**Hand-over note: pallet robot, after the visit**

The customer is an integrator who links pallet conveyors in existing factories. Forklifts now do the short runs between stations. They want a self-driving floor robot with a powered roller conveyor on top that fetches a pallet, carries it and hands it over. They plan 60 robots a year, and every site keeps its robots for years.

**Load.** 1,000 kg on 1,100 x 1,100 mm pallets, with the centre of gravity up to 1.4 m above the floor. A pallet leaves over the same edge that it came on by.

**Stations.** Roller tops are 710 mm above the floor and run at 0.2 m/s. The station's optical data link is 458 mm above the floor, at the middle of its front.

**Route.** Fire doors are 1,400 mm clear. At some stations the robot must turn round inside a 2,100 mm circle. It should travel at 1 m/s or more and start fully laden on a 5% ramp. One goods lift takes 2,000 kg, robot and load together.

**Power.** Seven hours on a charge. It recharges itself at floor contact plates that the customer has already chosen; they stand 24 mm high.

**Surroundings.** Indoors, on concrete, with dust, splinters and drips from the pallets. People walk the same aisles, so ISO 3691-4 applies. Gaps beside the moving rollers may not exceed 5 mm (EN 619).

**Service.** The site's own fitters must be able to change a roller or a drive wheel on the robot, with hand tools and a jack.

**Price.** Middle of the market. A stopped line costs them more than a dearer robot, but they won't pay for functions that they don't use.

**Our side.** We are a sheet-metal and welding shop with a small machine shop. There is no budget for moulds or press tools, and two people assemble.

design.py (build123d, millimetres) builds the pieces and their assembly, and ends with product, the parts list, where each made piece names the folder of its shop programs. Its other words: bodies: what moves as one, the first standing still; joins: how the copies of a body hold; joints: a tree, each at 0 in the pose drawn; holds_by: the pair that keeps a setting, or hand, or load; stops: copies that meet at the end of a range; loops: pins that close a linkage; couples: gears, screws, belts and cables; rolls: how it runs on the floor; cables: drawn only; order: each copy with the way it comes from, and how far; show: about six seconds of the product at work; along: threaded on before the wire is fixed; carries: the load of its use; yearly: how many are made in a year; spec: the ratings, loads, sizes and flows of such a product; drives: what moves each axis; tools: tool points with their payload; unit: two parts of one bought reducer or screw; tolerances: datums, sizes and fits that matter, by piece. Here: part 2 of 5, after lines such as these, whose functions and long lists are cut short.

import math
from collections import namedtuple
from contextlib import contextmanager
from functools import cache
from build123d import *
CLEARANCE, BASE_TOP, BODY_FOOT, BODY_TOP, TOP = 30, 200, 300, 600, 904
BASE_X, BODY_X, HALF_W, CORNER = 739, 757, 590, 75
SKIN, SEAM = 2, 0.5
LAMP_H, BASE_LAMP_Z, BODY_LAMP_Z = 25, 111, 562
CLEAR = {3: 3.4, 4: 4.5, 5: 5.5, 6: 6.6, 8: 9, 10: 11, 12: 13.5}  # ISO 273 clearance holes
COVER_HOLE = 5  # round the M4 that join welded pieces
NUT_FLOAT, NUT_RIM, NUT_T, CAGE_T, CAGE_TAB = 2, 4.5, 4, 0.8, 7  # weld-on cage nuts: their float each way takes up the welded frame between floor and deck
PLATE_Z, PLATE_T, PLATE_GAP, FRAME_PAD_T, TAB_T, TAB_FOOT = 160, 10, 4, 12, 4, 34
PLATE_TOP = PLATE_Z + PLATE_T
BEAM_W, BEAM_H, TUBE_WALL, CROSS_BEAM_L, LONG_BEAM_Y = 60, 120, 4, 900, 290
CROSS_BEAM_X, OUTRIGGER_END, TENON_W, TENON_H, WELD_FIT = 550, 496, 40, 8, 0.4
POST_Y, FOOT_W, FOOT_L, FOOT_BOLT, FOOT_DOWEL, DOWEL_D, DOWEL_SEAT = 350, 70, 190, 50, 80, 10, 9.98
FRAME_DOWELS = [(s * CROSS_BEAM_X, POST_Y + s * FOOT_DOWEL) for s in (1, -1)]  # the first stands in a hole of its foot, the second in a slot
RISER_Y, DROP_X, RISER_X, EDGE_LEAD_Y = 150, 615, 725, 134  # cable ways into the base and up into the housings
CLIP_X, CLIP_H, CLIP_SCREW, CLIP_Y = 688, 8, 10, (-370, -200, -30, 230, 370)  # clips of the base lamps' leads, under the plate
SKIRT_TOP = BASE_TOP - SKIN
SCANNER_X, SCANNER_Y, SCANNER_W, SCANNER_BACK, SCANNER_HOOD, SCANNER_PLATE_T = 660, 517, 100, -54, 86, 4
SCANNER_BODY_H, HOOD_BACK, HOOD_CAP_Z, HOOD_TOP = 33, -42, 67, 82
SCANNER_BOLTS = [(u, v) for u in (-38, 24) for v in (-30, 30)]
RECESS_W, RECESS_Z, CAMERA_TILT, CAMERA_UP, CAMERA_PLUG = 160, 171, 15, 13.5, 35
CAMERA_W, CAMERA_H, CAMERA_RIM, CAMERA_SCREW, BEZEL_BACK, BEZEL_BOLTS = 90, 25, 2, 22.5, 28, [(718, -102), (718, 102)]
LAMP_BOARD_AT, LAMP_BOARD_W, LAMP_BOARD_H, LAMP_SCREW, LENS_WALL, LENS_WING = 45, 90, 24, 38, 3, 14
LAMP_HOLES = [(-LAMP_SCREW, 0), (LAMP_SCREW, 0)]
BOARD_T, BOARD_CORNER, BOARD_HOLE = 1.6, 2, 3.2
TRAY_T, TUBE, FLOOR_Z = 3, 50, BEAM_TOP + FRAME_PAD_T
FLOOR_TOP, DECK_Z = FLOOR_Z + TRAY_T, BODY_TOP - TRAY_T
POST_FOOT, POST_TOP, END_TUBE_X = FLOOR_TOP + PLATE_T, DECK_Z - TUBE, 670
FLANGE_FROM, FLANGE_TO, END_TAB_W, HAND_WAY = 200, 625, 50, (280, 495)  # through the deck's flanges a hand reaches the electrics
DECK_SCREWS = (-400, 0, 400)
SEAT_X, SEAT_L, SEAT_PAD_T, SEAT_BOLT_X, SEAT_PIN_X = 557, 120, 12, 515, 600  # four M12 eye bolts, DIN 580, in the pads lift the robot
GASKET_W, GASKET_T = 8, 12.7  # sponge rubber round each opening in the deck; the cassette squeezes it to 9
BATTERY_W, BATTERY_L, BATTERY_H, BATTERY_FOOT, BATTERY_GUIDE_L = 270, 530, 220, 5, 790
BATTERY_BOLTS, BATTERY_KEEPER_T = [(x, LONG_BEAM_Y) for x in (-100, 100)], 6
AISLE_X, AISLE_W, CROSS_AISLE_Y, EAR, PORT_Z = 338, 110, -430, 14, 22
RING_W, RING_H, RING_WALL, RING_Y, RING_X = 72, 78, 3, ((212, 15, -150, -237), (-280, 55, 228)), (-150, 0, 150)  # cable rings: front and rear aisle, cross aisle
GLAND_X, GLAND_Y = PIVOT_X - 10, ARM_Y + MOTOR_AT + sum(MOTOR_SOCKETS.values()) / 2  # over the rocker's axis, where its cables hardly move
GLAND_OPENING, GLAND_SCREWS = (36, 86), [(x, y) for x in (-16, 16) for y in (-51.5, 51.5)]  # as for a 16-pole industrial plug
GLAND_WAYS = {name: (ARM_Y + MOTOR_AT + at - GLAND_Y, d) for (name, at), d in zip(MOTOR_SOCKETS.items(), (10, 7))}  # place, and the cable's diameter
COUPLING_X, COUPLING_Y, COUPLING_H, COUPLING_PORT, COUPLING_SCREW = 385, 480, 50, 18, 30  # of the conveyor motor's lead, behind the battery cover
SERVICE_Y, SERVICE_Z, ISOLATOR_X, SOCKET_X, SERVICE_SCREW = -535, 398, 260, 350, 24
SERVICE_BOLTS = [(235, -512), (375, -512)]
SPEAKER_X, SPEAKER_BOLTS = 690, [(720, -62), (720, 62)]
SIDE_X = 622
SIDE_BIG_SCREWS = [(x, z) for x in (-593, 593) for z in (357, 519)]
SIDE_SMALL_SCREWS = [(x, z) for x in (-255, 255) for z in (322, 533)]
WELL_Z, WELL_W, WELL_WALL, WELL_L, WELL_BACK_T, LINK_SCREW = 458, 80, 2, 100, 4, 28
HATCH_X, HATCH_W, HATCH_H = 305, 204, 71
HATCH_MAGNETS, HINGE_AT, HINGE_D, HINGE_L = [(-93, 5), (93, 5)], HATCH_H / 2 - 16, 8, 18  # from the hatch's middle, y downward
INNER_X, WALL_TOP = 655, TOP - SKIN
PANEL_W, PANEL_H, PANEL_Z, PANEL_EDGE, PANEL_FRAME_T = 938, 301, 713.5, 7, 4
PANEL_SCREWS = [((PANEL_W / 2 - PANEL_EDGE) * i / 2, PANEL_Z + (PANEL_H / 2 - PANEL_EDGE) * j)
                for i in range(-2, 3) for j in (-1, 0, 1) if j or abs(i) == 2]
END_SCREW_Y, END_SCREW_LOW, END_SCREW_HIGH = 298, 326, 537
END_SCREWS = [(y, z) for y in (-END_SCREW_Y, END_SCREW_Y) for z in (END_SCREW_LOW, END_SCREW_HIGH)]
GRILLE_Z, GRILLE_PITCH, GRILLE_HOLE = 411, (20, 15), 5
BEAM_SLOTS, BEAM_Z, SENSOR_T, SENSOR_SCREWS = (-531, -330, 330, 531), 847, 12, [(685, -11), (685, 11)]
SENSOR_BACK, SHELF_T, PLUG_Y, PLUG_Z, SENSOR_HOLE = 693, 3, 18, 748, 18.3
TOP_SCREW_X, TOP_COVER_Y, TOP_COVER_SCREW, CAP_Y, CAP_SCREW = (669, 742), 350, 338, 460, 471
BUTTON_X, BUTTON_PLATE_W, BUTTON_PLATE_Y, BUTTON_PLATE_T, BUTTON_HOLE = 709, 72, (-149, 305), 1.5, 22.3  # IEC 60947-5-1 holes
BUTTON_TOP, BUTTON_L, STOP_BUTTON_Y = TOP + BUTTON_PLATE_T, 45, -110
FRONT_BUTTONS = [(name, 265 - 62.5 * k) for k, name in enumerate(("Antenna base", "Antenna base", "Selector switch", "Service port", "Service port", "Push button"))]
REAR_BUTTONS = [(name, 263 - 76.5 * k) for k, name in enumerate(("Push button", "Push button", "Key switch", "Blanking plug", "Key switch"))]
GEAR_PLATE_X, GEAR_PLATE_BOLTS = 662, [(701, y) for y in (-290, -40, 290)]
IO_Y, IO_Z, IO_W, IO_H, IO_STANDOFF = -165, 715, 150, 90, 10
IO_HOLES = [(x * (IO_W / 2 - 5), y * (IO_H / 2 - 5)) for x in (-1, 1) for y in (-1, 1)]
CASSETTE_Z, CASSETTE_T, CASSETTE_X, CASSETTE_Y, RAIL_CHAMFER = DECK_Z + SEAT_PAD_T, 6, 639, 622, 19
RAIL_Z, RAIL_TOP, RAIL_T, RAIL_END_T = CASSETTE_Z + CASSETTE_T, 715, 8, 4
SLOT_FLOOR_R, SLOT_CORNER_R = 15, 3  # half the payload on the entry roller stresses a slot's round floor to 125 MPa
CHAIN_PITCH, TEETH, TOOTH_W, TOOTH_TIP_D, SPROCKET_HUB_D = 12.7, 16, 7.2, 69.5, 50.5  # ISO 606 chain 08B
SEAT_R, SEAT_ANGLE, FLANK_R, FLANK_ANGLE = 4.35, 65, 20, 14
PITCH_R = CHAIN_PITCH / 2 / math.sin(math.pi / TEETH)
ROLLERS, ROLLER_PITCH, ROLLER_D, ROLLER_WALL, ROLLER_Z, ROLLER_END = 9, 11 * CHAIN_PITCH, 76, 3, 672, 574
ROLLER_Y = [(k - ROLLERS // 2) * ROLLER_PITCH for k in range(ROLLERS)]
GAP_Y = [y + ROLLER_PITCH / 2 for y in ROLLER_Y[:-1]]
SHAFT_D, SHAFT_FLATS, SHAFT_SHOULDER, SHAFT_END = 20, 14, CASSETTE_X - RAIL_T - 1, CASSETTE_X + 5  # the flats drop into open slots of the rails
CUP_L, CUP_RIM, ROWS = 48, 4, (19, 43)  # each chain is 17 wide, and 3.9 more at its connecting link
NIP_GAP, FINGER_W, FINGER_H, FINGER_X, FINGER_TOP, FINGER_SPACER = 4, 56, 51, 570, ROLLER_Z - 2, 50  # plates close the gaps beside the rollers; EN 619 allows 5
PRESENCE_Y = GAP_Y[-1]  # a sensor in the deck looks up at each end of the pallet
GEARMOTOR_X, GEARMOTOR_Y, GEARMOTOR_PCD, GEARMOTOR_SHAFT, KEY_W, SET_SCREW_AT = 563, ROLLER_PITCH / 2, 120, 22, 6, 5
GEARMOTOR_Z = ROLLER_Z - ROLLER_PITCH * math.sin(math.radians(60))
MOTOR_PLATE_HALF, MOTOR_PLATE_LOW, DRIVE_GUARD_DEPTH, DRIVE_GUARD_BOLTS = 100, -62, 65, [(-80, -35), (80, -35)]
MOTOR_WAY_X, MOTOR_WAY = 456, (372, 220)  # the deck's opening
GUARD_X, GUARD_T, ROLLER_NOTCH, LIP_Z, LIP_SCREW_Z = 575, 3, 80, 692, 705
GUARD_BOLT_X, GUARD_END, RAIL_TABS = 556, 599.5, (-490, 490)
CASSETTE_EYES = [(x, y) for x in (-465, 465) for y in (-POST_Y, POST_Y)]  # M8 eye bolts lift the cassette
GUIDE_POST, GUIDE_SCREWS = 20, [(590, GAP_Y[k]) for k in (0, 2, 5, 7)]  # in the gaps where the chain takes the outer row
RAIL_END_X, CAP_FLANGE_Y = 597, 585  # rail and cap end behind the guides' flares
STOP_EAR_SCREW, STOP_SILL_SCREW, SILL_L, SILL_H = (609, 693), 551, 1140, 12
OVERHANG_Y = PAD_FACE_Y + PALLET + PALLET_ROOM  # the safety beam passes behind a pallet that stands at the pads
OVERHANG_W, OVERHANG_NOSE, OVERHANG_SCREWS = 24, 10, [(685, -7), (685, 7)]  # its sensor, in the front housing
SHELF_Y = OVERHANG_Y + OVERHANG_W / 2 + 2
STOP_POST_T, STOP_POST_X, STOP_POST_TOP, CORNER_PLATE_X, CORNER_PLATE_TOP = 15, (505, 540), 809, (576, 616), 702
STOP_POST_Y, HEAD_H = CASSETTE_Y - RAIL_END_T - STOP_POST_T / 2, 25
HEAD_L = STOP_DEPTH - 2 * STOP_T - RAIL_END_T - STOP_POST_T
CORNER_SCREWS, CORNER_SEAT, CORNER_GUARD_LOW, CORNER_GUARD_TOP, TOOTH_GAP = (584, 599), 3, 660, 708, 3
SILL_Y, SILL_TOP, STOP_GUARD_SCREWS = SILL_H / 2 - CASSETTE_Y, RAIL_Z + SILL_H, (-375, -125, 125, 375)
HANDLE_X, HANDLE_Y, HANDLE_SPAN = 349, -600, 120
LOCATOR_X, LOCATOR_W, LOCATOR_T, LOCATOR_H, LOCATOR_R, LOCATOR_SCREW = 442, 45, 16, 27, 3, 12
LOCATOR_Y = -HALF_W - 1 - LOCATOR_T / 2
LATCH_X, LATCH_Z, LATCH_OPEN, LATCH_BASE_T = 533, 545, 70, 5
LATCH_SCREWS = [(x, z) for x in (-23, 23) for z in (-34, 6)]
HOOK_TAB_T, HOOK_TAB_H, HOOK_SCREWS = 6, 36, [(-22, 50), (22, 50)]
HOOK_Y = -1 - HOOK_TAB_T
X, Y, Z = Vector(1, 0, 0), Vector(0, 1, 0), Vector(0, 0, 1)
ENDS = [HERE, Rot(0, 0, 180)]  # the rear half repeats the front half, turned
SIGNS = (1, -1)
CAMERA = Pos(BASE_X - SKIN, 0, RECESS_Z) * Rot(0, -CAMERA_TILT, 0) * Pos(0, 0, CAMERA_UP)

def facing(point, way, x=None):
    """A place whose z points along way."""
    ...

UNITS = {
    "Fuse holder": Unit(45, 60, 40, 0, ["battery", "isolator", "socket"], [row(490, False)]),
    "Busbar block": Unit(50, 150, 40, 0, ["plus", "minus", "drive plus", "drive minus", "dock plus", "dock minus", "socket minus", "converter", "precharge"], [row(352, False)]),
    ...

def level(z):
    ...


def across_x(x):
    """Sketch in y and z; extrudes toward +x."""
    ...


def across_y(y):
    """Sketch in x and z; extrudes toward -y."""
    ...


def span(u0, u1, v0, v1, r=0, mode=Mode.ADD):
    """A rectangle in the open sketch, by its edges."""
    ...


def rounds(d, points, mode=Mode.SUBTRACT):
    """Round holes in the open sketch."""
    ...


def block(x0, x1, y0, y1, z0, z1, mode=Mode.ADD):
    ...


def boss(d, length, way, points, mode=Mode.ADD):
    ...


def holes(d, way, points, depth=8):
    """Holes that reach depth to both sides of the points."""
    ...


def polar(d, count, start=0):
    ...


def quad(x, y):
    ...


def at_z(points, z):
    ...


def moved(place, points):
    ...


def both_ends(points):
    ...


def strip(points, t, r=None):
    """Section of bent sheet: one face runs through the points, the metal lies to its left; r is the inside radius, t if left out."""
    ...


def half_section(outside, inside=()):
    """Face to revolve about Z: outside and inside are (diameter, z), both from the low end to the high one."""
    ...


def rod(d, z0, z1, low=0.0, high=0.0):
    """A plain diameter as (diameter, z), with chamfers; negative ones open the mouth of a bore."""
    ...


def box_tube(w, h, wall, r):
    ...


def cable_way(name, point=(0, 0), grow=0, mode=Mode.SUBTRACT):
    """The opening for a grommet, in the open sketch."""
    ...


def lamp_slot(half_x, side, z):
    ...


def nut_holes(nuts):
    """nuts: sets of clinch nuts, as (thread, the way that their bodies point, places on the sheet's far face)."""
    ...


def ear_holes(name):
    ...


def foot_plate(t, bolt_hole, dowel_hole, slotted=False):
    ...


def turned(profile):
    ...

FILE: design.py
@cache
def make_safety_laser_scanner():
    with BuildPart() as scanner:
        r = SCANNER_HOOD / 2
        with BuildSketch():
            span(SCANNER_BACK, SCANNER_BACK + SCANNER_W, -SCANNER_W / 2, SCANNER_W / 2, 10)
        extrude(amount=SCANNER_BODY_H)
        window = [*rod(78, SCANNER_BODY_H, SCANNER_BODY_H + 6), (66, SCANNER_BODY_H + 8), (SCANNER_HOOD - 4, HOOD_CAP_Z)]
        revolve(half_section(window), Axis.Z)
        block(HOOD_BACK, HOOD_BACK + 14, -30, 30, SCANNER_BODY_H, HOOD_CAP_Z)  # pillar behind the window
        with BuildSketch(level(HOOD_CAP_Z)):
            Circle(r)
            span(HOOD_BACK - 2, 0, -r, r)
        extrude(amount=HOOD_TOP - HOOD_CAP_Z)
        chamfer(scanner.edges().group_by(Axis.Z)[-1], 2)
        with BuildSketch(level(HOOD_TOP)):  # inset panel
            Circle(r - 12)
            span(HOOD_BACK + 8, 0, 12 - r, r - 12)
        extrude(amount=-1, mode=Mode.SUBTRACT)
        block(r - 2, r + 2, -24, 24, SCANNER_BODY_H - 0.5, SCANNER_BODY_H, Mode.SUBTRACT)  # status display
        block(SCANNER_BACK - 14, SCANNER_BACK, -30, 30, 12, SCANNER_BODY_H - 2)  # system plug
        holes(5, Z, at_z(SCANNER_BOLTS, 0), 9)
    return scanner.part


@cache
def make_camera_bezel():
    with BuildPart() as bezel:
        block(702, BASE_X - SKIN, -90, 90, PLATE_Z + 2, SKIRT_TOP)
        block(706, 730, -112, 112, PLATE_TOP, PLATE_TOP + 4)
        with Locations(CAMERA):
            block(0, 20, -RECESS_W / 2, RECESS_W / 2, -CAMERA_UP, 30, Mode.SUBTRACT)
            block(-60, -BEZEL_BACK, -100, 100, -40, 40, Mode.SUBTRACT)
        with BuildSketch(Plane(CAMERA * across_x(-CAMERA_H).location)):
            SlotOverall(CAMERA_W + 0.6, CAMERA_H + 0.6)
        extrude(amount=CAMERA_H, mode=Mode.SUBTRACT)
        with Locations(CAMERA):
            holes(CLEAR[3], X, [(-BEZEL_BACK, s * CAMERA_SCREW, 0) for s in SIGNS], 5)
            block(-BEZEL_BACK - 1, -CAMERA_H, CAMERA_PLUG - 8, CAMERA_PLUG + 8, -4.5, 4.5, Mode.SUBTRACT)  # takes a USB-C plug's overmould, 12.35 x 6.5
        holes(CLEAR[4], Z, at_z(BEZEL_BOLTS, PLATE_TOP))
    return bezel.part


@cache
def make_depth_camera():
    with BuildPart() as camera:
        with BuildSketch(across_x(-CAMERA_H)):
            SlotOverall(CAMERA_W, CAMERA_H)
        extrude(amount=CAMERA_H)
        with BuildSketch(across_x(0)):  # the front glass lies inside a rim
            SlotOverall(CAMERA_W - 2 * CAMERA_RIM, CAMERA_H - 2 * CAMERA_RIM)
        extrude(amount=-1, mode=Mode.SUBTRACT)
        for y, d in ((-33, 12), (-14, 18), (14, 16), (32, 12)):
            holes(d, X, [(0, y, 0)], 2)
        holes(3, X, [(-CAMERA_H, s * CAMERA_SCREW, 0) for s in SIGNS], 4.5)
    return camera.part


@cache
def make_lamp_lens():
    """Opal acrylic: a band that fills the slot, two wings that are glued behind the wall, and two posts for the board."""
    with BuildPart() as lens:
        wall = CORNER - SKIN
        with BuildSketch():
            Circle(wall)
            with Locations(*[(0, s * LAMP_SCREW) for s in SIGNS]):
                span(LAMP_BOARD_AT + BOARD_T, CORNER, -4, 4, mode=Mode.INTERSECT)
            with BuildSketch(mode=Mode.PRIVATE) as band:
                half = wall * math.sin(math.pi / 4) - 0.3
                Circle(CORNER)
                Circle(CORNER - LENS_WALL, mode=Mode.SUBTRACT)
                span(0, CORNER + 1, -half, half, mode=Mode.INTERSECT)
                with Locations(Rot(0, 0, -45)):
                    span(wall - LENS_WALL, wall, -LENS_WING, 6)
                    span(-LENS_WING, 6, wall - LENS_WALL, wall)
            add(band.sketch)
        extrude(amount=LAMP_H / 2, both=True)
        holes(3, X, [(LAMP_BOARD_AT + BOARD_T, s * LAMP_SCREW, 0) for s in SIGNS], 10)
    return lens.part


def bare_board(w, h, mounting):
    with BuildPart() as board:
        with BuildSketch():
            RectangleRounded(w, h, BOARD_CORNER)
            rounds(BOARD_HOLE, mounting)
        extrude(amount=BOARD_T)
    return board.part


@cache
def make_lamp_board():
    return bare_board(LAMP_BOARD_W, LAMP_BOARD_H, LAMP_HOLES)


# ---------------------------------------------------------------- body frame and electrics

TRAY_Y, FLOOR_END, DECK_END = HALF_W - SKIN, BODY_X - SKIN, BODY_X - SKIN - PANEL_FRAME_T
GLANDS = [Pos(GLAND_X, s * GLAND_Y, FLOOR_Z) * end for s, end in zip(SIGNS, ENDS)]
RINGS = [*[end * Pos(AISLE_X, y, FLOOR_TOP) for end, ys in zip(ENDS, RING_Y) for y in ys], *[Pos(x, CROSS_AISLE_Y, FLOOR_TOP) * Rot(0, 0, 90) for x in RING_X]]
SEAT_WAY = (SEAT_L + 12, TUBE + 2)
COUPLING_SCREWS = [(COUPLING_X + s * COUPLING_SCREW, COUPLING_Y) for s in SIGNS]


def flange_nuts(end_x, end_z):
    """A tray's nuts for the side covers and for the housings, whose screws lie at end_z."""
    sides = [(d, -s * Y, [(x, s * (TRAY_Y - TRAY_T), z) for x, z in points if (z > WELL_Z) == (end_z > WELL_Z)])
             for d, points in ((5, SIDE_BIG_SCREWS), (4, SIDE_SMALL_SCREWS)) for s in SIGNS]
    return [*sides, *[(4, -s * X, [(s * (end_x - TRAY_T), k * END_SCREW_Y, end_z) for k in SIGNS]) for s in SIGNS]]


UNIT_SCREWS = [p[:2] for name, unit in UNITS.items() for place in unit.places if place.position.Z == FLOOR_TOP for p in moved(place, ear_holes(name))]
RING_SCREWS = [tuple(ring.position)[:2] for ring in RINGS]
FLOOR_NUTS = [(4, -Z, at_z(UNIT_SCREWS + RING_SCREWS + both_ends(SPEAKER_BOLTS), FLOOR_Z)), (5, -Z, at_z(SERVICE_BOLTS, FLOOR_Z)),
              *[(4, Z, moved(gland, at_z(GLAND_SCREWS, TRAY_T))) for gland in GLANDS]]
FLOOR_CAGES = flange_nuts(FLOOR_END, END_SCREW_LOW)
DECK_NUTS = [(5, -Z, at_z(both_ends(GEAR_PLATE_BOLTS), DECK_Z)), (5, Y, [(s * LATCH_X + x, TRAY_T - TRAY_Y, LATCH_Z + z) for x, z in LATCH_SCREWS for s in SIGNS]),
             *flange_nuts(DECK_END, END_SCREW_HIGH)]


def tray_flanges(z, way, end_x, side_h, end_h):
    """Side flanges and end tabs of a tray whose outer face lies at z; way 1 folds them up."""
    for s in SIGNS:
        for plane, length, edge, height in [*[(across_x(x), FLANGE_TO - FLANGE_FROM, TRAY_Y, side_h) for x in (FLANGE_FROM, -FLANGE_TO)],
                                            *[(across_y(y + END_TAB_W / 2), END_TAB_W, end_x, end_h) for y in (-END_SCREW_Y, END_SCREW_Y)]]:
            points = [(s * (edge - 20), z), (s * edge, z), (s * edge, z + way * height)]
            extrude(plane * strip(points[::s * way], TRAY_T), length, dir=plane.z_dir)


@cache
def make_body_floor():
    with BuildPart() as floor:
        with BuildSketch(level(FLOOR_Z)):
            RectangleRounded(2 * FLOOR_END - 4 * TRAY_T, 2 * TRAY_Y - 4 * TRAY_T, CORNER - 8)
            with Locations(*ENDS):
                cable_way("Floor grommet", (DROP_X, RISER_Y))
            with Locations(*[(GLAND_X, s * GLAND_Y) for s in SIGNS]):
                RectangleRounded(*GLAND_OPENING, 2, mode=Mode.SUBTRACT)  # motor cables
            rounds(CLEAR[12], [(x, y + s * FOOT_BOLT) for x, y in quad(CROSS_BEAM_X, POST_Y) for s in SIGNS])
            rounds(CLEAR[12], FRAME_DOWELS)
            rounds(CLEAR[8], BATTERY_BOLTS)
        extrude(amount=TRAY_T)
        tray_flanges(FLOOR_Z, 1, FLOOR_END, 72, 42)
        block(-560, 560, -HALF_W, HALF_W, FLOOR_Z + 38, BODY_TOP, Mode.SUBTRACT)
        nut_holes(FLOOR_NUTS)
        for d, way, points in FLOOR_CAGES:
            holes(d + 2 * NUT_FLOAT, way, points)
    return floor.part


@cache
def make_body_deck():
    with BuildPart() as deck:
        with BuildSketch(level(DECK_Z)):
            RectangleRounded(2 * DECK_END - 4 * TRAY_T, 2 * TRAY_Y - 4 * TRAY_T, CORNER - 8)
            with Locations(*quad(SEAT_X, POST_Y)):
                RectangleRounded(*SEAT_WAY, 6, mode=Mode.SUBTRACT)
            with Locations((MOTOR_WAY_X, GEARMOTOR_Y)):
                RectangleRounded(*MOTOR_WAY, 6, mode=Mode.SUBTRACT)
            rounds(SENSOR_HOLE, [(0, s * PRESENCE_Y) for s in SIGNS])
            with Locations(*ENDS):
                cable_way("Deck grommet", (RISER_X, RISER_Y))
            rounds(CLEAR[4], [(x, s * POST_Y) for x in DECK_SCREWS for s in SIGNS] + COUPLING_SCREWS)
        extrude(amount=TRAY_T)
        tray_flanges(BODY_TOP, -1, DECK_END, 102, 78)
        for s in SIGNS:
            block(s * HAND_WAY[0], s * HAND_WAY[1], -HALF_W, HALF_W, BODY_FOOT, BODY_TOP - 20, Mode.SUBTRACT)
        nut_holes(DECK_NUTS)
    return deck.part


def gasket(length, width):
    """Closed-cell sponge round an opening in the deck, so that drips and swarf run off to the sides."""
    with BuildPart() as ring:
        with BuildSketch():
            RectangleRounded(length + 2 * GASKET_W, width + 2 * GASKET_W, 6 + GASKET_W)
            RectangleRounded(length, width, 6, mode=Mode.SUBTRACT)
        extrude(amount=GASKET_T)
    return ring.part


@cache
def make_motor_gasket():
    return gasket(*MOTOR_WAY)


@cache
def make_seat_gasket():
    return gasket(*SEAT_WAY)


@cache
def make_motor_coupling():
    with BuildPart() as coupling:
        with BuildSketch():
            RectangleRounded(2 * COUPLING_SCREW + 14, 36, 4)
        extrude(amount=-30)
        boss(24, COUPLING_H, -Z, [(s * COUPLING_PORT, 0, 0) for s in SIGNS])
        holes(4, Z, [(s * COUPLING_SCREW, 0, 0) for s in SIGNS], 9)
    return coupling.part


@cache
def make_battery_guide():
    with BuildPart() as guide:
        with BuildSketch(Plane.XZ):
            add(strip([(0, 28), (0, 0), (28, 0)], TRAY_T))
        extrude(amount=BATTERY_GUIDE_L / 2, both=True)
    return guide.part


@cache
def make_battery_keeper():
    """The far end of the battery's foot slides under it."""
    with BuildPart() as keeper:
        with BuildSketch(Plane.XZ):
            span(-BATTERY_W / 2 - 25, BATTERY_W / 2 + 25, 0, 30)
            span(-BATTERY_W / 2 - 2, BATTERY_W / 2 + 2, 0, BATTERY_FOOT + 1, mode=Mode.SUBTRACT)
        extrude(amount=BATTERY_KEEPER_T)
    return keeper.part


@cache
def make_cable_gland():
    with BuildPart() as gland:
        with BuildSketch():
            RectangleRounded(58, 120, 5)
            rounds(CLEAR[4], GLAND_SCREWS)
        extrude(amount=-3)
        block(-29, 29, -44, 44, -17, -3)
        for y, d in GLAND_WAYS.values():
            holes(d + 0.1, Z, [(0, y, 0)], 17)
    return gland.part


@cache
def make_cable_ring():
    with BuildPart() as ring:
        with BuildSketch(Plane.XZ):
            span(-RING_W / 2, RING_W / 2, 0, RING_H, 6)
            span(RING_WALL - RING_W / 2, RING_W / 2 - RING_WALL, RING_WALL, RING_H - RING_WALL, 3, Mode.SUBTRACT)
            span(-6, 6, RING_H / 2, RING_H + 1, mode=Mode.SUBTRACT)
        extrude(amount=5, both=True)
        holes(CLEAR[4], Z, [(0, 0, 0)], RING_WALL)
    return ring.part


@cache
def make_cable_clip():
    """Hangs under a plate; the lead runs along Y."""
    with BuildPart() as clip:
        block(-CLIP_SCREW - 5, 0, -5, 5, -2, 0)
        block(-4, 4, -5, 5, -CLIP_H, 0)
        holes(5.1, Y, [(0, 0, -CLIP_H / 2)])
        holes(CLEAR[4], Z, [(-CLIP_SCREW, 0, 0)])
    return clip.part


@cache
def make_post_foot():
    return foot_plate(PLATE_T, CLEAR[12], DOWEL_D + 0.2, slotted=True)


def frame_tube(length, tapped=(), vents=()):
    """Square tube along X, about its middle."""
    with BuildPart() as tube:
        extrude(Plane.YZ * box_tube(TUBE, TUBE, TUBE_WALL, 2 * TUBE_WALL), length / 2, both=True)
        if tapped:
            holes(4, Z, [(x, 0, TUBE / 2) for x in tapped])
        for x, d in vents:
            holes(d, Z, [(x, 0, TUBE / 2)])
    return tube.part


@cache
def make_post():
    return frame_tube(POST_TOP - POST_FOOT, vents=[(0, 8)])


@cache
def make_top_tube():
    return frame_tube(2 * END_TUBE_X + TUBE, DECK_SCREWS, [(s * SEAT_BOLT_X, 14) for s in SIGNS])  # room for tap and eye bolt


@cache
def make_end_tube():
    return frame_tube(2 * POST_Y - TUBE, vents=[(0, 8)])


@cache
def make_seat_pad():
    with BuildPart() as pad:
        with BuildSketch():
            RectangleRounded(SEAT_L, 40, 5)
            rounds(12, [(SEAT_BOLT_X - SEAT_X, 0)])
            rounds(DOWEL_SEAT, [(SEAT_PIN_X - SEAT_X, 0)])
        extrude(amount=SEAT_PAD_T)
    return pad.part


BATTERY_PLUGS = [(x, BATTERY_L / 2 + 18, 185) for x in (70, 0, -70)]  # plus, minus and CAN


@cache
def make_battery():
    with BuildPart() as battery:
        with BuildSketch():
            RectangleRounded(BATTERY_W, 2 * LONG_BEAM_Y + 40, 8)
            rounds(CLEAR[8], BATTERY_BOLTS)
        extrude(amount=BATTERY_FOOT)
        with BuildSketch(level(BATTERY_FOOT)):
            RectangleRounded(BATTERY_W, BATTERY_L, 8)
        extrude(amount=BATTERY_H - BATTERY_FOOT)
        boss(26, 18, -Y, BATTERY_PLUGS)
        block(-60, 60, BATTERY_L / 2, BATTERY_L / 2 + 40, 140, 152)  # handle
        block(-48, 48, BATTERY_L / 2, BATTERY_L / 2 + 28, 140, 152, Mode.SUBTRACT)
    return battery.part


def terminal(name, way):
    """Mouth of a unit's terminal, in its own coordinates."""
    unit = UNITS[name]
    return -8, unit.width * ((unit.terminals.index(way) + 0.5) / len(unit.terminals) - 0.5), PORT_Z


@cache
def make_unit(name):
    depth, width, height, fins, terminals, _ = UNITS[name]
    with BuildPart() as unit:
        with BuildSketch():
            span(0, depth, -width / 2 - EAR, width / 2 + EAR, 3)
            rounds(CLEAR[4], [p[:2] for p in ear_holes(name)])
        extrude(amount=3)
        with BuildSketch(level(3)):
            span(0, depth, -width / 2, width / 2, 2)
        extrude(amount=height - 3)
        if fins:
            with BuildSketch(level(height)):
                with Locations((depth / 2, 0)), GridLocations(0, width / (fins + 1), 1, fins):
                    Rectangle(depth + 2, width / (fins + 1) - 4)
            extrude(amount=-height / 5, mode=Mode.SUBTRACT)
        for way in terminals:
            x, y, z = terminal(name, way)
            block(x, 2, y - 6, y + 6, z - 7, z + 3)
    return unit.part


@cache
def make_service_bracket():
    with BuildPart() as bracket:
        with BuildSketch(across_x(HATCH_X - 90)):
            add(strip([(SERVICE_Y, 440), (SERVICE_Y, FLOOR_TOP), (SERVICE_Y + 42, FLOOR_TOP)], TRAY_T))
        extrude(amount=180)
        holes(34, Y, [(x, SERVICE_Y, SERVICE_Z) for x in (ISOLATOR_X, SOCKET_X)])
        holes(CLEAR[4], Y, [(x + s * SERVICE_SCREW, SERVICE_Y, SERVICE_Z) for x in (ISOLATOR_X, SOCKET_X) for s in SIGNS])
        holes(CLEAR[5], Z, at_z(SERVICE_BOLTS, FLOOR_TOP))
    return bracket.part

def service_unit(knob):
    """A unit that is screwed to the back of the service bracket; its nose points to -y."""
    with BuildPart() as unit:
        with BuildSketch(across_y(40)):
            RectangleRounded(62, 56, 6)
        extrude(amount=40)
        boss(32, 20, -Y, [(0, 0, 0)])
        if knob:
            block(-4, 4, -40, -20, -15, 15)
        else:
            holes(24, Y, [(0, -20, 0)], 16)
        holes(4, Y, [(s * SERVICE_SCREW, 0, 0) for s in SIGNS], 9)
    return unit.part


@cache
def make_battery_isolator():
    return service_unit(True)


@cache
def make_charging_socket():
    return service_unit(False)


@cache
def make_speaker():
    with BuildPart() as speaker:
        block(SPEAKER_X, BODY_X - 9, -72, 72, FLOOR_TOP, FLOOR_TOP + 3)
        block(SPEAKER_X, BODY_X - 5, -52, 52, FLOOR_TOP + 3, GRILLE_Z + 52)
        with Locations(facing((BODY_X - 5, 0, GRILLE_Z), -X)):
            Cone(48, 15, 18, align=(Align.CENTER, Align.CENTER, Align.MIN), mode=Mode.SUBTRACT)
        holes(CLEAR[4], Z, at_z(SPEAKER_BOLTS, FLOOR_TOP))
    return speaker.part


# ---------------------------------------------------------------- side covers


def side_cover(stop_side):
    with BuildPart() as cover:
        with BuildSketch(across_y(-TRAY_Y)):
            span(SEAM - SIDE_X, SIDE_X - SEAM, BODY_FOOT, BODY_TOP)
            with Locations((0, WELL_Z)):
                Rectangle(WELL_W, WELL_W, mode=Mode.SUBTRACT)
            rounds(CLEAR[5], SIDE_BIG_SCREWS)
            rounds(CLEAR[4], SIDE_SMALL_SCREWS)
            if stop_side:
                rounds(CLEAR[5], [(s * LATCH_X + x, LATCH_Z + z) for x, z in LATCH_SCREWS for s in SIGNS])
                with Locations((HATCH_X, SERVICE_Z - SEAM / 2)):  # the lower seam is wider, for the hatch's swing
                    RectangleRounded(HATCH_W + 2 * SEAM, HATCH_H + 3 * SEAM, 3, mode=Mode.SUBTRACT)
        extrude(amount=SKIN)
    return cover.part


@cache
def make_stop_side_cover():
    return side_cover(True)


@cache
def make_battery_cover():
    """The open side's cover"""
    return side_cover(False)


@cache
def make_sensor_well():
    with BuildPart() as well:
        extrude(box_tube(WELL_W + 2 * WELL_WALL, WELL_W + 2 * WELL_WALL, WELL_WALL, 2 * WELL_WALL), WELL_L)
    return well.part


@cache
def make_well_back():
    with BuildPart() as back:
        with BuildSketch():
            RectangleRounded(WELL_W + 12, WELL_W + 12, 4)
            rounds(4, [(s * LINK_SCREW, 0) for s in SIGNS])
            rounds(14, [(0, 0)])
        extrude(amount=WELL_BACK_T)
    return back.part


@cache
def make_optical_link():
    with BuildPart() as link:
        with BuildSketch():
            RectangleRounded(2 * LINK_SCREW + 12, 44, 3)
            rounds(CLEAR[4], [(s * LINK_SCREW, 0) for s in SIGNS])
        extrude(amount=3)
        block(-22, 22, -22, 22, 3, 18)
        holes(9, Z, [(s * 10, 0, 18) for s in SIGNS], 1)
    return link.part


@cache
def make_hatch():
    with BuildPart() as hatch:
        with BuildSketch():
            RectangleRounded(HATCH_W, HATCH_H, 2.5)
        extrude(amount=SKIN)
    return hatch.part


@cache
def make_hatch_frame():
    with BuildPart() as frame:
        with BuildSketch():
            RectangleRounded(HATCH_W + 50, HATCH_H + 26, 5)
            RectangleRounded(HATCH_W - 36, HATCH_H - 10, 4, mode=Mode.SUBTRACT)
            span(-HATCH_W / 2 - 16, HATCH_W / 2 + 16, HINGE_AT - 6, HATCH_H / 2 + 3, 2, Mode.SUBTRACT)  # a push under the hinges tips the hatch out
            rounds(8.2, HATCH_MAGNETS)
        extrude(amount=TRAY_T)
    return frame.part


@cache
def make_hinge_barrel():
    """Lies on the hatch's back; 0 is at the hatch's edge"""
    with BuildPart() as barrel:
        r = HINGE_D / 2
        with BuildSketch(across_x(-HINGE_L)):
            span(-r, r, 0, r)
            rounds(HINGE_D, [(0, r)], Mode.ADD)
            rounds(4.1, [(0, r)])
        extrude(amount=HINGE_L)
    return barrel.part


@cache
def make_hinge_pin():
    """Lies on the cover's back; the open hatch rests against its finger"""
    with BuildPart() as pin:
        r = HINGE_D / 2
        block(0.2, 13, -r, r, 0, 2 * HINGE_D)
        block(-10, 1, -r, r, HINGE_D + 2, 2 * HINGE_D)
        boss(4, HINGE_L, -X, [(1, 0, r)])
    return pin.part


# ---------------------------------------------------------------- end housings


@cache
def make_housing_wall():
    with BuildPart() as wall:
        with BuildSketch(level(BODY_FOOT)):
            add(strip([(SIDE_X, -HALF_W), (BODY_X, -HALF_W), (BODY_X, HALF_W), (SIDE_X, HALF_W)], SKIN, CORNER - SKIN))
        extrude(amount=WALL_TOP - BODY_FOOT)
        block(0, INNER_X, -HALF_W - 1, HALF_W + 1, BODY_TOP, TOP, Mode.SUBTRACT)
        for side in SIGNS:
            lamp_slot(BODY_X, side, BODY_LAMP_Z)
        with BuildSketch(across_x(BODY_X - SKIN)):
            with Locations((0, PANEL_Z)):
                RectangleRounded(PANEL_W + 2 * SEAM, PANEL_H + 2 * SEAM, 2.5)
            with Locations((0, GRILLE_Z)), GridLocations(*GRILLE_PITCH, 5, 5):
                Circle(GRILLE_HOLE / 2)
            rounds(COVER_HOLE, END_SCREWS, Mode.ADD)
        extrude(amount=SKIN, mode=Mode.SUBTRACT)
    return wall.part


@cache
def make_panel_frame():
    with BuildPart() as frame:
        with BuildSketch(across_x(DECK_END)):
            span(-PANEL_W / 2 - 16, PANEL_W / 2 + 16, END_SCREW_HIGH - 12, PANEL_Z + PANEL_H / 2 + 16, 5)
            with Locations((0, PANEL_Z)):
                RectangleRounded(PANEL_W - 34, PANEL_H - 34, 8, mode=Mode.SUBTRACT)
            rounds(4, PANEL_SCREWS)
            rounds(CLEAR[6], [(s * END_SCREW_Y, END_SCREW_HIGH) for s in SIGNS])
        extrude(amount=PANEL_FRAME_T)
    return frame.part


@cache
def make_service_panel():
    with BuildPart() as panel:
        with BuildSketch(across_x(BODY_X - SKIN)):
            with Locations((0, PANEL_Z)):
                RectangleRounded(PANEL_W, PANEL_H, 2)
            rounds(CLEAR[4], PANEL_SCREWS)
        extrude(amount=SKIN)
    return panel.part


TOP_SCREWS = [(x, s * y) for x in TOP_SCREW_X for y in (TOP_COVER_SCREW, CAP_SCREW) for s in SIGNS]
WALL_NUTS = [(4, -Z, at_z(TOP_SCREWS, WALL_TOP - SKIN))]


def inner_wall(overhang_sensor):
    with BuildPart() as wall:
        with BuildSketch(across_y(TRAY_Y)):
            add(strip([(BODY_X - SKIN, WALL_TOP), (INNER_X, WALL_TOP), (INNER_X, BODY_TOP), (711, BODY_TOP)], SKIN))
        extrude(amount=2 * TRAY_Y)
        with BuildSketch(level(BODY_TOP)):
            RectangleRounded(2 * (BODY_X - SKIN), 2 * TRAY_Y, CORNER - SKIN)
        extrude(amount=TOP - BODY_TOP, mode=Mode.INTERSECT)
        with BuildSketch(level(WALL_TOP)):  # openings under the top covers
            span(678, 734, -TOP_COVER_Y - 2, TOP_COVER_Y + 2, 4)
            for y in (BEAM_SLOTS[0], BEAM_SLOTS[-1]):
                span(678, 722, y - 21, y + 21, 4)
            if overhang_sensor:  # a way to its screws
                span(678, 694, BEAM_SLOTS[-1], SHELF_Y, 4)
        extrude(amount=-SKIN, mode=Mode.SUBTRACT)
        nut_holes(WALL_NUTS)
        with BuildSketch(across_x(INNER_X)):
            with Locations(*[(y, BEAM_Z) for y in BEAM_SLOTS]):
                SlotOverall(34, 14)
            rounds(SENSOR_HOLE, [(PLUG_Y, PLUG_Z)], Mode.ADD)
            if overhang_sensor:
                with Locations((OVERHANG_Y, BEAM_Z)):  # locates its nose sideways; the shelf sets its height
                    SlotOverall(SENSOR_T, OVERHANG_NOSE + 0.4, rotation=90)
        extrude(amount=SKIN, mode=Mode.SUBTRACT)
        holes(CLEAR[5], Z, at_z(GEAR_PLATE_BOLTS, BODY_TOP))
    return wall.part


@cache
def make_inner_wall():
    """Of the rear housing: beyond its last slot it is the overhang sensor's target."""
    return inner_wall(False)


@cache
def make_front_inner_wall():
    return inner_wall(True)


@cache
def make_sensor_shelf():
    with BuildPart() as shelf:
        top = BEAM_Z - SENSOR_T / 2
        with BuildSketch(across_y(SHELF_Y)):
            add(strip([(SENSOR_BACK, top), (INNER_X + SKIN, top), (INNER_X + SKIN, top - 26)], SHELF_T))
        extrude(amount=2 * SHELF_Y)
        holes(3, Z, [(x, slot + y, top) for slot in BEAM_SLOTS for x, y in SENSOR_SCREWS])
        holes(3, Z, [(x, OVERHANG_Y + y, top) for x, y in OVERHANG_SCREWS])
    return shelf.part


@cache
def make_beam_sensor():
    with BuildPart() as sensor:
        with BuildSketch(level(-SENSOR_T / 2)):
            span(INNER_X + SKIN + SEAM, SENSOR_BACK, -17, 17, 2)
            rounds(CLEAR[3], SENSOR_SCREWS)
        extrude(amount=SENSOR_T)
        holes(7, X, [(INNER_X + SKIN + SEAM, s * 7, 0) for s in SIGNS], 1)
    return sensor.part


@cache
def make_overhang_sensor():
    """Sends and receives through one lens. Its nose stands in the wall, and it is aimed about it in its slotted holes"""
    with BuildPart() as sensor:
        with BuildSketch(level(-SENSOR_T / 2)):
            span(INNER_X + SKIN + SEAM, SENSOR_BACK, -OVERHANG_W / 2, OVERHANG_W / 2, 2)
            with Locations(*OVERHANG_SCREWS):
                SlotOverall(5, CLEAR[3], rotation=90, mode=Mode.SUBTRACT)
        extrude(amount=SENSOR_T)
        boss(OVERHANG_NOSE, SKIN + SEAM, X, [(INNER_X, 0, 0)])
        chamfer(sensor.faces().sort_by(Axis.X)[0].edges(), 0.5)
        holes(7, X, [(INNER_X, 0, 0)], 1)
    return sensor.part


@cache
def make_presence_sensor():
    return turned(([*rod(18, -BUTTON_L, 0), *rod(21, 0, 2, 0, 0.5)], [(0, -BUTTON_L), (0, 1), (12, 1), (12, 2)]))


@cache
def make_hole_plug():
    shank, barb = SENSOR_HOLE - 0.2, SENSOR_HOLE + 0.8
    outside = [(shank - 1, -8), (barb, -SKIN - 1), (shank, -SKIN - 0.2), (shank, 0), *rod(21, 0, 2, 0, 0.5)]
    with BuildPart() as plug:
        revolve(half_section(outside, [(16, -8), (16, 0), (0, 0), (0, 1.2), (14, 1.2), (15, 2)]), Axis.Z)
        with Locations(*[Rot(0, 0, angle) for angle in (0, 60, 120)]):  # slits leave six sprung legs
            block(-barb, barb, -0.75, 0.75, -8, 0, Mode.SUBTRACT)
    return plug.part


def top_sheet(y0, y1, screws=(), window=False):
    """A length of the housing's top."""
    with BuildPart() as sheet:
        with BuildSketch():
            RectangleRounded(2 * BODY_X, 2 * HALF_W, CORNER)
            span(INNER_X, BODY_X + 1, y0, y1, mode=Mode.INTERSECT)
            if screws:
                rounds(CLEAR[4], [(x, y) for x in TOP_SCREW_X for y in screws])
            if window:
                span(BUTTON_X - 22, BUTTON_X + 22, BUTTON_PLATE_Y[0] + 15, BUTTON_PLATE_Y[1] - 15, 5, Mode.SUBTRACT)
        extrude(amount=SKIN / 2, both=True)
    return sheet.part


@cache
def make_top_bridge():
    return top_sheet(TOP_COVER_Y + SEAM, CAP_Y - SEAM)


@cache
def make_corner_cap():
    return top_sheet(CAP_Y, HALF_W + 1, [CAP_SCREW])


@cache
def make_top_cover():
    return top_sheet(-TOP_COVER_Y, TOP_COVER_Y, [-TOP_COVER_SCREW, TOP_COVER_SCREW], True)


def button_plate(buttons):
    with BuildPart() as plate:
        with BuildSketch():
            span(-BUTTON_PLATE_W / 2, BUTTON_PLATE_W / 2, *BUTTON_PLATE_Y, 3)
            rounds(BUTTON_HOLE, [(0, STOP_BUTTON_Y), *[(0, y) for _, y in buttons]])
        extrude(amount=BUTTON_PLATE_T)
    return plate.part


@cache
def make_front_button_plate():
    return button_plate(FRONT_BUTTONS)


@cache
def make_rear_button_plate():
    return button_plate(REAR_BUTTONS)


def panel_device(head, face=(), grip=None):
    """An M22 panel device: head is its outline above the plate, face the hollow in its top, grip a knob or key as (length, thickness, from, to)."""
    with BuildPart() as device:
        revolve(half_section([*rod(22, -BUTTON_L, 0), *head], [(0, -BUTTON_L), *face] if face else ()), Axis.Z)
        if grip:
            length, thickness, z0, z1 = grip
            with BuildSketch(Plane.XZ.rotated((0, 0, -45))):
                span(-length / 2, length / 2, z0, z1, min(length, z1 - z0) / 4)
            extrude(amount=thickness / 2, both=True)
    return device.part


@cache
def make_push_button():
    return panel_device(rod(26, 0, 2.5, 0, 1), [(0, 2.5), (16, 2.5), (16, 1.5), (19, 1.5), (19, 2.5)])


@cache
def make_key_switch():
    return panel_device([(28, 0), (28, 2), (13, 2.5), (9, 7)], grip=(14, 2.5, 5, 31))


@cache
def make_blanking_plug():
    return panel_device(rod(30, 0, 1.5, 0, 0.5))


@cache
def make_service_port():
    return panel_device(rod(26, 0, 2, 0, 1))


@cache
def make_selector_switch():
    return panel_device(rod(26, 0, 3, 0, 1), grip=(16, 7, 1, 9))


@cache
def make_antenna_base():
    return panel_device([*rod(30, 0, 3, 0, 1), *rod(17, 3, 9, 0, 1)], [(0, 4), (9, 4), (9, 9)])


@cache
def make_emergency_stop_button():
    return panel_device([*rod(28, 0, 4), (18, 4), (18, 6), (40, 6), (40, 11), (35, 14), (22, 15.5)])


GUARD_FLOOR = 2


@cache
def make_button_guard():
    with BuildPart() as guard:
        for mode, wall, z in ((Mode.ADD, 0, 0), (Mode.SUBTRACT, 3.5, GUARD_FLOOR)):
            with BuildSketch(level(z)):
                Circle(41.5 - wall)
                Rectangle(90, 62 - 2 * wall, mode=Mode.INTERSECT)
            extrude(amount=38, mode=mode)
        with BuildSketch(Plane.XZ):  # finger notches in the flats, and the lower outer horns
            Polygon((-11, 15), (18, 15), (24, 32), (45, 32), (45, 41), (-20, 41), align=None)
        extrude(amount=35, both=True, mode=Mode.SUBTRACT)
        with BuildSketch(Plane.YZ):
            Polygon((-15, 15), (15, 15), (21, 33), (-21, 33), align=None)
        extrude(amount=45, mode=Mode.SUBTRACT)
        holes(BUTTON_HOLE, Z, [(0, 0, 0)])
    return guard.part


@cache
def make_panel_nut(d):
    with BuildPart() as nut:
        with BuildSketch():
            RegularPolygon((d + 5) / 2, 6, major_radius=False)
            Circle(d / 2, mode=Mode.SUBTRACT)
        extrude(amount=4)
    return nut.part


IO_BOARD = facing((GEAR_PLATE_X + IO_STANDOFF, IO_Y, IO_Z), X, Y)
STANDOFF_D = 4.2
GEAR_PLATE_UNITS = ("Conveyor drive", "Wireless client")
GEAR_PLATE_NUTS = [(4, -X, [(GEAR_PLATE_X, y, z) for name in GEAR_PLATE_UNITS for _, y, z in moved(UNITS[name].places[0], ear_holes(name))])]


@cache
def make_gear_plate():
    with BuildPart() as plate:
        with BuildSketch(across_y(310)):
            add(strip([(GEAR_PLATE_X, 808), (GEAR_PLATE_X, BODY_TOP + SKIN), (711, BODY_TOP + SKIN)], SKIN))
        extrude(amount=620)
        holes(CLEAR[5], Z, at_z(GEAR_PLATE_BOLTS, BODY_TOP))
        holes(36, X, [(GEAR_PLATE_X, PLUG_Y, PLUG_Z)])
        holes(STANDOFF_D, X, moved(IO_BOARD, at_z(IO_HOLES, -IO_STANDOFF)))
        nut_holes(GEAR_PLATE_NUTS)
    return plate.part


@cache
def make_io_board():
    return bare_board(IO_W, IO_H, IO_HOLES)


# ---------------------------------------------------------------- conveyor cassette

TOOTH_ROWS = [*[p for z in ROWS for p in ((SPROCKET_HUB_D, z - TOOTH_W / 2), *rod(TOOTH_TIP_D, z - TOOTH_W / 2, z + TOOTH_W / 2, 1, 1), (SPROCKET_HUB_D, z + TOOTH_W / 2))],
              (SPROCKET_HUB_D, CUP_L)]
TUBE_BORE, HUB_END = ROLLER_D - 2 * ROLLER_WALL, ROLLER_END + CUP_L
ROLLER_SPROCKET = [*rod(TUBE_BORE, -15, 0), *rod(ROLLER_D, 0, CUP_RIM), (SPROCKET_HUB_D, CUP_RIM), *TOOTH_ROWS], rod(SHAFT_D + 0.1, -15, CUP_L)
MOTOR_SPROCKET = [(SPROCKET_HUB_D, -2), *TOOTH_ROWS], rod(GEARMOTOR_SHAFT, -2, CUP_L, -0.5, -0.5)
KEYWAY_TO = GEARMOTOR_SHAFT / 2 + 2.8  # DIN 6885


def tooth_flank(offset=0.0):
    """One side of a tooth gap that lies on +X, moved offset into the gap: root, end of the seat, middle and end of the flank; and the flank's centre."""
    way = lambda angle: Vector(-math.cos(math.radians(angle)), math.sin(math.radians(angle)))
    seat = Vector(PITCH_R, 0)
    centre = seat + way(SEAT_ANGLE) * (SEAT_R + FLANK_R)
    return [seat + way(0) * (SEAT_R - offset), *[centre - way(SEAT_ANGLE - FLANK_ANGLE * f) * (FLANK_R + offset) for f in (0, 0.5, 1)]], centre


def tooth_gaps():
    (root, seat, middle, tip), _ = tooth_flank()
    other = lambda p: Vector(p.X, -p.Y)
    with BuildSketch(mode=Mode.PRIVATE) as gap:
        with BuildLine():
            ThreePointArc(other(seat), root, seat)
            ThreePointArc(seat, middle, tip)
            Polyline(tip, (PITCH_R + 6, 0), other(tip))
            ThreePointArc(other(tip), other(middle), other(seat))
        make_face()
    return [gap.face().rotate(Axis.Z, 360 * k / TEETH).translate(Z * (ROWS[0] - TOOTH_W / 2)) for k in range(TEETH)]


@cache
def make_roller_sprocket():
    with BuildPart() as sprocket:
        revolve(half_section(*ROLLER_SPROCKET), Axis.Z)
        extrude(tooth_gaps(), CUP_L, dir=Z, mode=Mode.SUBTRACT)
    return sprocket.part


@cache
def make_motor_sprocket():
    with BuildPart() as sprocket:
        revolve(half_section(*MOTOR_SPROCKET), Axis.Z)
        extrude(tooth_gaps(), CUP_L, dir=Z, mode=Mode.SUBTRACT)
        block(0, KEYWAY_TO, -KEY_W / 2, KEY_W / 2, -5, CUP_L, Mode.SUBTRACT)
        boss(6, 20, X, [(10, 0, SET_SCREW_AT)], Mode.SUBTRACT)
    return sprocket.part


@cache
def make_roller_tube():
    rim = -ROLLER_END - CUP_RIM
    return turned(([*rod(SPROCKET_HUB_D, -HUB_END, rim, 0.5), *rod(ROLLER_D, rim, ROLLER_END)], [*rod(SHAFT_D + 0.1, -HUB_END, rim + 15), *rod(TUBE_BORE, rim + 15, ROLLER_END)]))


@cache
def make_roller_shaft():
    with BuildPart() as shaft:
        revolve(half_section(rod(SHAFT_D, -SHAFT_END, SHAFT_END, 1, 1)), Axis.Z)
        for s in SIGNS:
            boss(25, SHAFT_SHOULDER - HUB_END - 0.1, -s * Z, [(0, 0, s * SHAFT_SHOULDER)])
            for side in SIGNS:
                block(side * SHAFT_FLATS / 2, side * SHAFT_D, -SHAFT_D, SHAFT_D, s * SHAFT_SHOULDER, s * SHAFT_END, Mode.SUBTRACT)
    return shaft.part


@cache
def make_chain():
    with BuildPart() as chain:
        straight = [(CHAIN_PITCH * k, s * PITCH_R) for k in range(1, 11) for s in SIGNS]
        wrapped = [(at + x, y) for d in (2 * PITCH_R, SPROCKET_HUB_D + 11.9) for at, start in ((0, 90), (ROLLER_PITCH, -90)) for x, y in polar(d, TEETH, start)[:9]]
        for z in (-7.2, 4):
            with BuildSketch(level(z)):
                with Locations((ROLLER_PITCH / 2, 0)):
                    SlotCenterToCenter(ROLLER_PITCH, 2 * PITCH_R + 8)
                    SlotCenterToCenter(ROLLER_PITCH, 2 * PITCH_R - 8, mode=Mode.SUBTRACT)
                rounds(11.8, straight + wrapped, Mode.ADD)
            extrude(amount=3.2)
        boss(8.5, 8, Z, [(x, y, -4) for x, y in straight if 2 * CHAIN_PITCH - 1 < x < ROLLER_PITCH - 2 * CHAIN_PITCH + 1])
        pins = straight + wrapped[:18]
        for s in SIGNS:
            boss(4.45, 1.3, s * Z, at_z(pins, s * 7.2))
        boss(4.45, 3.9, -Z, [(CHAIN_PITCH * k, PITCH_R, -8.5) for k in (5, 6)])  # connecting link
    return chain.part


@cache
def make_gearmotor():
    with BuildPart() as case:
        for size, r, z0, z1 in ((104, 8, 0, -110), (94, 14, -110, -220), (84, 41, -220, -270)):  # gearhead, motor, brake
            with BuildSketch(level(z0)):
                RectangleRounded(size, size, r)
            extrude(amount=z1 - z0)
        boss(40, 4, Z, [(0, 0, 0)])
        boss(24, 18, X, [(47, 0, -190)])
        revolve(half_section([*rod(60.2, -60.1, -19.9), *rod(25.1, -19.9, 4)]), Axis.Z, mode=Mode.SUBTRACT)
        holes(8, Z, at_z(polar(GEARMOTOR_PCD, 4, 45), 0), 18)
    return case.part


@cache
def make_gearmotor_shaft():
    with BuildPart() as shaft:
        shoulder = ROLLER_END - 2 - GEARMOTOR_X
        revolve(half_section([*rod(60, -60, -20), *rod(25, -20, shoulder), *rod(GEARMOTOR_SHAFT - 0.02, shoulder, shoulder + CUP_L + 1, 0, 0.5)]), Axis.Z)
        block(0, KEYWAY_TO - 0.3, 0.02 - KEY_W / 2, KEY_W / 2 - 0.02, shoulder + 2, shoulder + CUP_L - 3)
    return shaft.part


@cache
def make_motor_plate():
    with BuildPart() as plate:  # slots set the chains' tension
        with BuildSketch(across_x(0)):
            span(-MOTOR_PLATE_HALF, MOTOR_PLATE_HALF, MOTOR_PLATE_LOW, CASSETTE_Z - GEARMOTOR_Z)
            rounds(4, DRIVE_GUARD_BOLTS)
            SlotCenterToCenter(6, 42, rotation=90, mode=Mode.SUBTRACT)
            with Locations(*polar(GEARMOTOR_PCD, 4, 45)):
                SlotCenterToCenter(6, CLEAR[8], rotation=90, mode=Mode.SUBTRACT)
        extrude(amount=CASSETTE_T)
    return plate.part


@cache
def make_drive_guard():
    with BuildPart() as guard:  # shuts in the motor's sprocket
        near, back, half, bend = CASSETTE_T + SEAM, CASSETTE_T + DRIVE_GUARD_DEPTH + SKIN, MOTOR_PLATE_HALF, 2 * SKIN + 1
        with BuildSketch(level(MOTOR_PLATE_LOW + bend)):
            add(strip([(near, -half), (back, -half), (back, half), (near, half)], SKIN))
        extrude(amount=CASSETTE_Z - GEARMOTOR_Z - MOTOR_PLATE_LOW - bend - 1)
        with BuildSketch(across_y(half - bend)):
            add(strip([(near, MOTOR_PLATE_LOW), (back, MOTOR_PLATE_LOW), (back, 0)], SKIN))
        extrude(amount=2 * (half - bend))
        holes(CLEAR[4], X, [(back, y, z) for y, z in DRIVE_GUARD_BOLTS])
    return guard.part


def cassette_outline():
    with BuildSketch() as outline:
        Rectangle(2 * CASSETTE_X, 2 * CASSETTE_Y)
        chamfer(outline.vertices(), RAIL_CHAMFER)
    return outline.sketch


HANDLE_SCREWS = [(s * HANDLE_X + k * HANDLE_SPAN / 2, HANDLE_Y) for s in SIGNS for k in SIGNS]
LOCATOR_SCREWS = [(s * LOCATOR_X + k * LOCATOR_SCREW, LOCATOR_Y) for s in SIGNS for k in SIGNS]


@cache
def make_cassette_plate():
    with BuildPart() as plate:
        with BuildSketch():
            add(cassette_outline())
            for y0, y1 in ((-570, -POST_Y - 40), (40 - POST_Y, POST_Y - 40), (POST_Y + 40, 570)):
                span(-535, 535, y0, y1, 20, Mode.SUBTRACT)
            with Locations((MOTOR_WAY_X, GEARMOTOR_Y)):  # the lid of the deck's opening
                RectangleRounded(MOTOR_WAY[0] + 2 * GASKET_W + 2, MOTOR_WAY[1] + 2 * GASKET_W + 12, 8)
            span(GUARD_X + GUARD_T, SHAFT_SHOULDER, GEARMOTOR_Y - 95, GEARMOTOR_Y + 95, 6, Mode.SUBTRACT)  # drive chains
            with Locations(*both_ends(GUIDE_SCREWS)):
                Rectangle(GUIDE_POST + WELD_FIT, GUIDE_POST + WELD_FIT, mode=Mode.SUBTRACT)
            with Locations(*both_ends([(CASSETTE_X, y) for y in RAIL_TABS])):
                Rectangle(2 * RAIL_T, TENON_W + WELD_FIT, mode=Mode.SUBTRACT)
            rounds(4, [(s * GUARD_BOLT_X, y) for y in GAP_Y for s in SIGNS])
            rounds(8, CASSETTE_EYES)
            rounds(CLEAR[5], HANDLE_SCREWS + LOCATOR_SCREWS)
            rounds(CLEAR[12] + 1, quad(SEAT_BOLT_X, POST_Y))
            rounds(DOWEL_D + 0.4, [(SEAT_PIN_X, -POST_Y)])
            with Locations((-SEAT_PIN_X, -POST_Y)):
                SlotCenterToCenter(5, DOWEL_D + 0.4, mode=Mode.SUBTRACT)
        extrude(amount=CASSETTE_T)
    return plate.part


@cache
def make_sill():
    with BuildPart() as sill:
        Box(SILL_L, SILL_H, SILL_H)
        holes(5, Y, [(s * STOP_SILL_SCREW, 0, 0) for s in SIGNS])
        holes(4, Z, [(x, 0, 0) for x in STOP_GUARD_SCREWS])
    return sill.part


@cache
def make_nip_guard():
    """Closes the open side under the last roller"""
    with BuildPart() as guard:
        with BuildSketch(across_x(-GUARD_X)):
            add(strip([(CASSETTE_Y, RAIL_Z), (CASSETTE_Y, FINGER_TOP), (ROLLER_Y[-1] + ROLLER_D / 2 + NIP_GAP, FINGER_TOP)], GUARD_T))
        extrude(amount=2 * GUARD_X)
    return guard.part


@cache
def make_stop_side_guard():
    """Stands on the sill behind the stop's windows; its lip passes behind the posts and covers the first roller's nip"""
    with BuildPart() as guard:
        wall, lip, half = STOP_POST_T / 2 - STOP_POST_Y + SEAM + SKIN, CORNER_PLATE_TOP - SKIN, GUARD_X - SEAM
        edge = ROLLER_Y[0] - math.sqrt((ROLLER_D / 2 + NIP_GAP) ** 2 - (lip - ROLLER_Z) ** 2)
        with BuildSketch(across_x(-half)):
            add(strip([(SEAM - CASSETTE_Y, SILL_TOP), (wall, SILL_TOP), (wall, lip), (edge, lip)], SKIN))
        extrude(amount=2 * half)
        for s in SIGNS:
            block(s * (STOP_POST_X[0] - 7), s * GUARD_X, -CASSETTE_Y, 0, SILL_TOP, SILL_TOP + 3 * SKIN, Mode.SUBTRACT)  # clears the posts and their welds
        holes(COVER_HOLE, Z, [(x, SILL_Y, SILL_TOP) for x in STOP_GUARD_SCREWS])
    return guard.part


@cache
def make_finger_plate():
    """A deep steel channel: 1,000 N at its middle sag it 1.6, at 120 MPa; its legs end just over the chain guards' feet, so that it can't tip"""
    with BuildPart() as plate:
        with BuildSketch(across_x(-FINGER_X)):
            add(strip([(FINGER_W / 2, -FINGER_H), (FINGER_W / 2, 0), (-FINGER_W / 2, 0), (-FINGER_W / 2, -FINGER_H)], SKIN))
        extrude(amount=2 * FINGER_X)
        holes(CLEAR[4], Z, [(s * GUARD_BOLT_X, 0, 0) for s in SIGNS])
        holes(16, Z, [(0, 0, 0)])  # a presence sensor looks through it
    return plate.part


@cache
def make_guide_post():
    with BuildPart() as post:
        block(-GUIDE_POST / 2, GUIDE_POST / 2, -GUIDE_POST / 2, GUIDE_POST / 2, CASSETTE_Z, RAIL_TOP)
        holes(8, Z, [(0, 0, RAIL_TOP)], 20)
    return post.part


@cache
def make_stop_post():
    """The stop's channel hooks over two of these; they carry a pallet's knock of 3.5 kN into the rails"""
    with BuildPart() as post:
        (inner, outer), end, sill, waist = STOP_POST_X, CORNER_PLATE_X[1], SILL_L / 2 + 1, CORNER_PLATE_TOP
        with BuildSketch(Plane.XZ) as outline:
            Polygon((inner, SILL_TOP), (sill, SILL_TOP), (sill, RAIL_Z), (end, RAIL_Z), (end, waist), (outer, waist), (outer, STOP_POST_TOP), (inner, STOP_POST_TOP), align=None)
            fillet(outline.vertices().filter_by(lambda v: (v.X, v.Y) == (outer, waist)), 25)
            rounds(6, [STOP_EAR_SCREW])
        extrude(amount=STOP_POST_T / 2, both=True)
        holes(4, Z, [(x, 0, waist) for x in CORNER_SCREWS], 13)
    return post.part


@cache
def make_post_head():
    with BuildPart() as head:  # bears on the back of the stop's lip
        Box(STOP_POST_T, HEAD_L, HEAD_H)
    return head.part


@cache
def make_corner_plate():
    with BuildPart() as plate:  # closes the chain case's end on the open side
        block(*CORNER_PLATE_X, -STOP_POST_T / 2, STOP_POST_T / 2, RAIL_Z, CORNER_PLATE_TOP)
        holes(4, Z, [(x, 0, CORNER_PLATE_TOP) for x in CORNER_SCREWS], 13)
    return plate.part


@cache
def make_hook_tab():
    with BuildPart() as plate:
        with BuildSketch(across_y(HOOK_Y + HOOK_TAB_T)):
            span(-40, 40, CASSETTE_Z - LATCH_Z - HOOK_TAB_H, CASSETTE_Z - LATCH_Z)
            rounds(5, HOOK_SCREWS)
        extrude(amount=HOOK_TAB_T)
    return plate.part


@cache
def make_rail():
    """Its tenons stand in the cassette plate; the rollers drop into it from above"""
    with BuildPart() as rail:
        half, slot = CASSETTE_Y - RAIL_CHAMFER - RAIL_END_T * math.sqrt(0.5), SHAFT_FLATS / 2 + 0.2
        with BuildSketch(mode=Mode.PRIVATE) as seat:  # about a roller's axis
            rounds(2 * SLOT_FLOOR_R, [(0, SLOT_FLOOR_R - SHAFT_D / 2)], Mode.ADD)
            span(-SHAFT_D, SHAFT_D, -SHAFT_D, 0, mode=Mode.INTERSECT)
            fillet(seat.vertices().group_by(Axis.Y)[-1], SLOT_CORNER_R)
            side = [(slot, 0), (slot, RAIL_TOP - ROLLER_Z - 4), (slot + 3, RAIL_TOP - ROLLER_Z)]
            Polygon(*side, *[(-u, z) for u, z in reversed(side)], align=None)
        with BuildSketch(across_x(CASSETTE_X - RAIL_T)):
            span(-half, half, RAIL_Z, RAIL_TOP)
            for y in RAIL_TABS:
                span(y - TENON_W / 2, y + TENON_W / 2, CASSETTE_Z, RAIL_Z)
            with Locations(*[(y, ROLLER_Z) for y in ROLLER_Y]):
                add(seat.sketch, mode=Mode.SUBTRACT)
        extrude(amount=RAIL_T)
    return rail.part


@cache
def make_rail_end():
    """The cassette's corner, the same way up or down: the stop's screw passes one hole, and the others take plug welds."""
    with BuildPart() as corner:
        half = (RAIL_TOP - RAIL_Z) / 2
        with BuildSketch():
            add(strip([(CASSETTE_X, CASSETTE_Y - RAIL_CHAMFER), (CASSETTE_X - RAIL_CHAMFER, CASSETTE_Y), (RAIL_END_X, CASSETTE_Y)], RAIL_END_T))
        extrude(amount=half, both=True)
        holes(CLEAR[6], Y, [(STOP_EAR_SCREW[0], CASSETTE_Y, s * (STOP_EAR_SCREW[1] - RAIL_Z - half)) for s in SIGNS], RAIL_END_T + 0.5)
    return corner.part
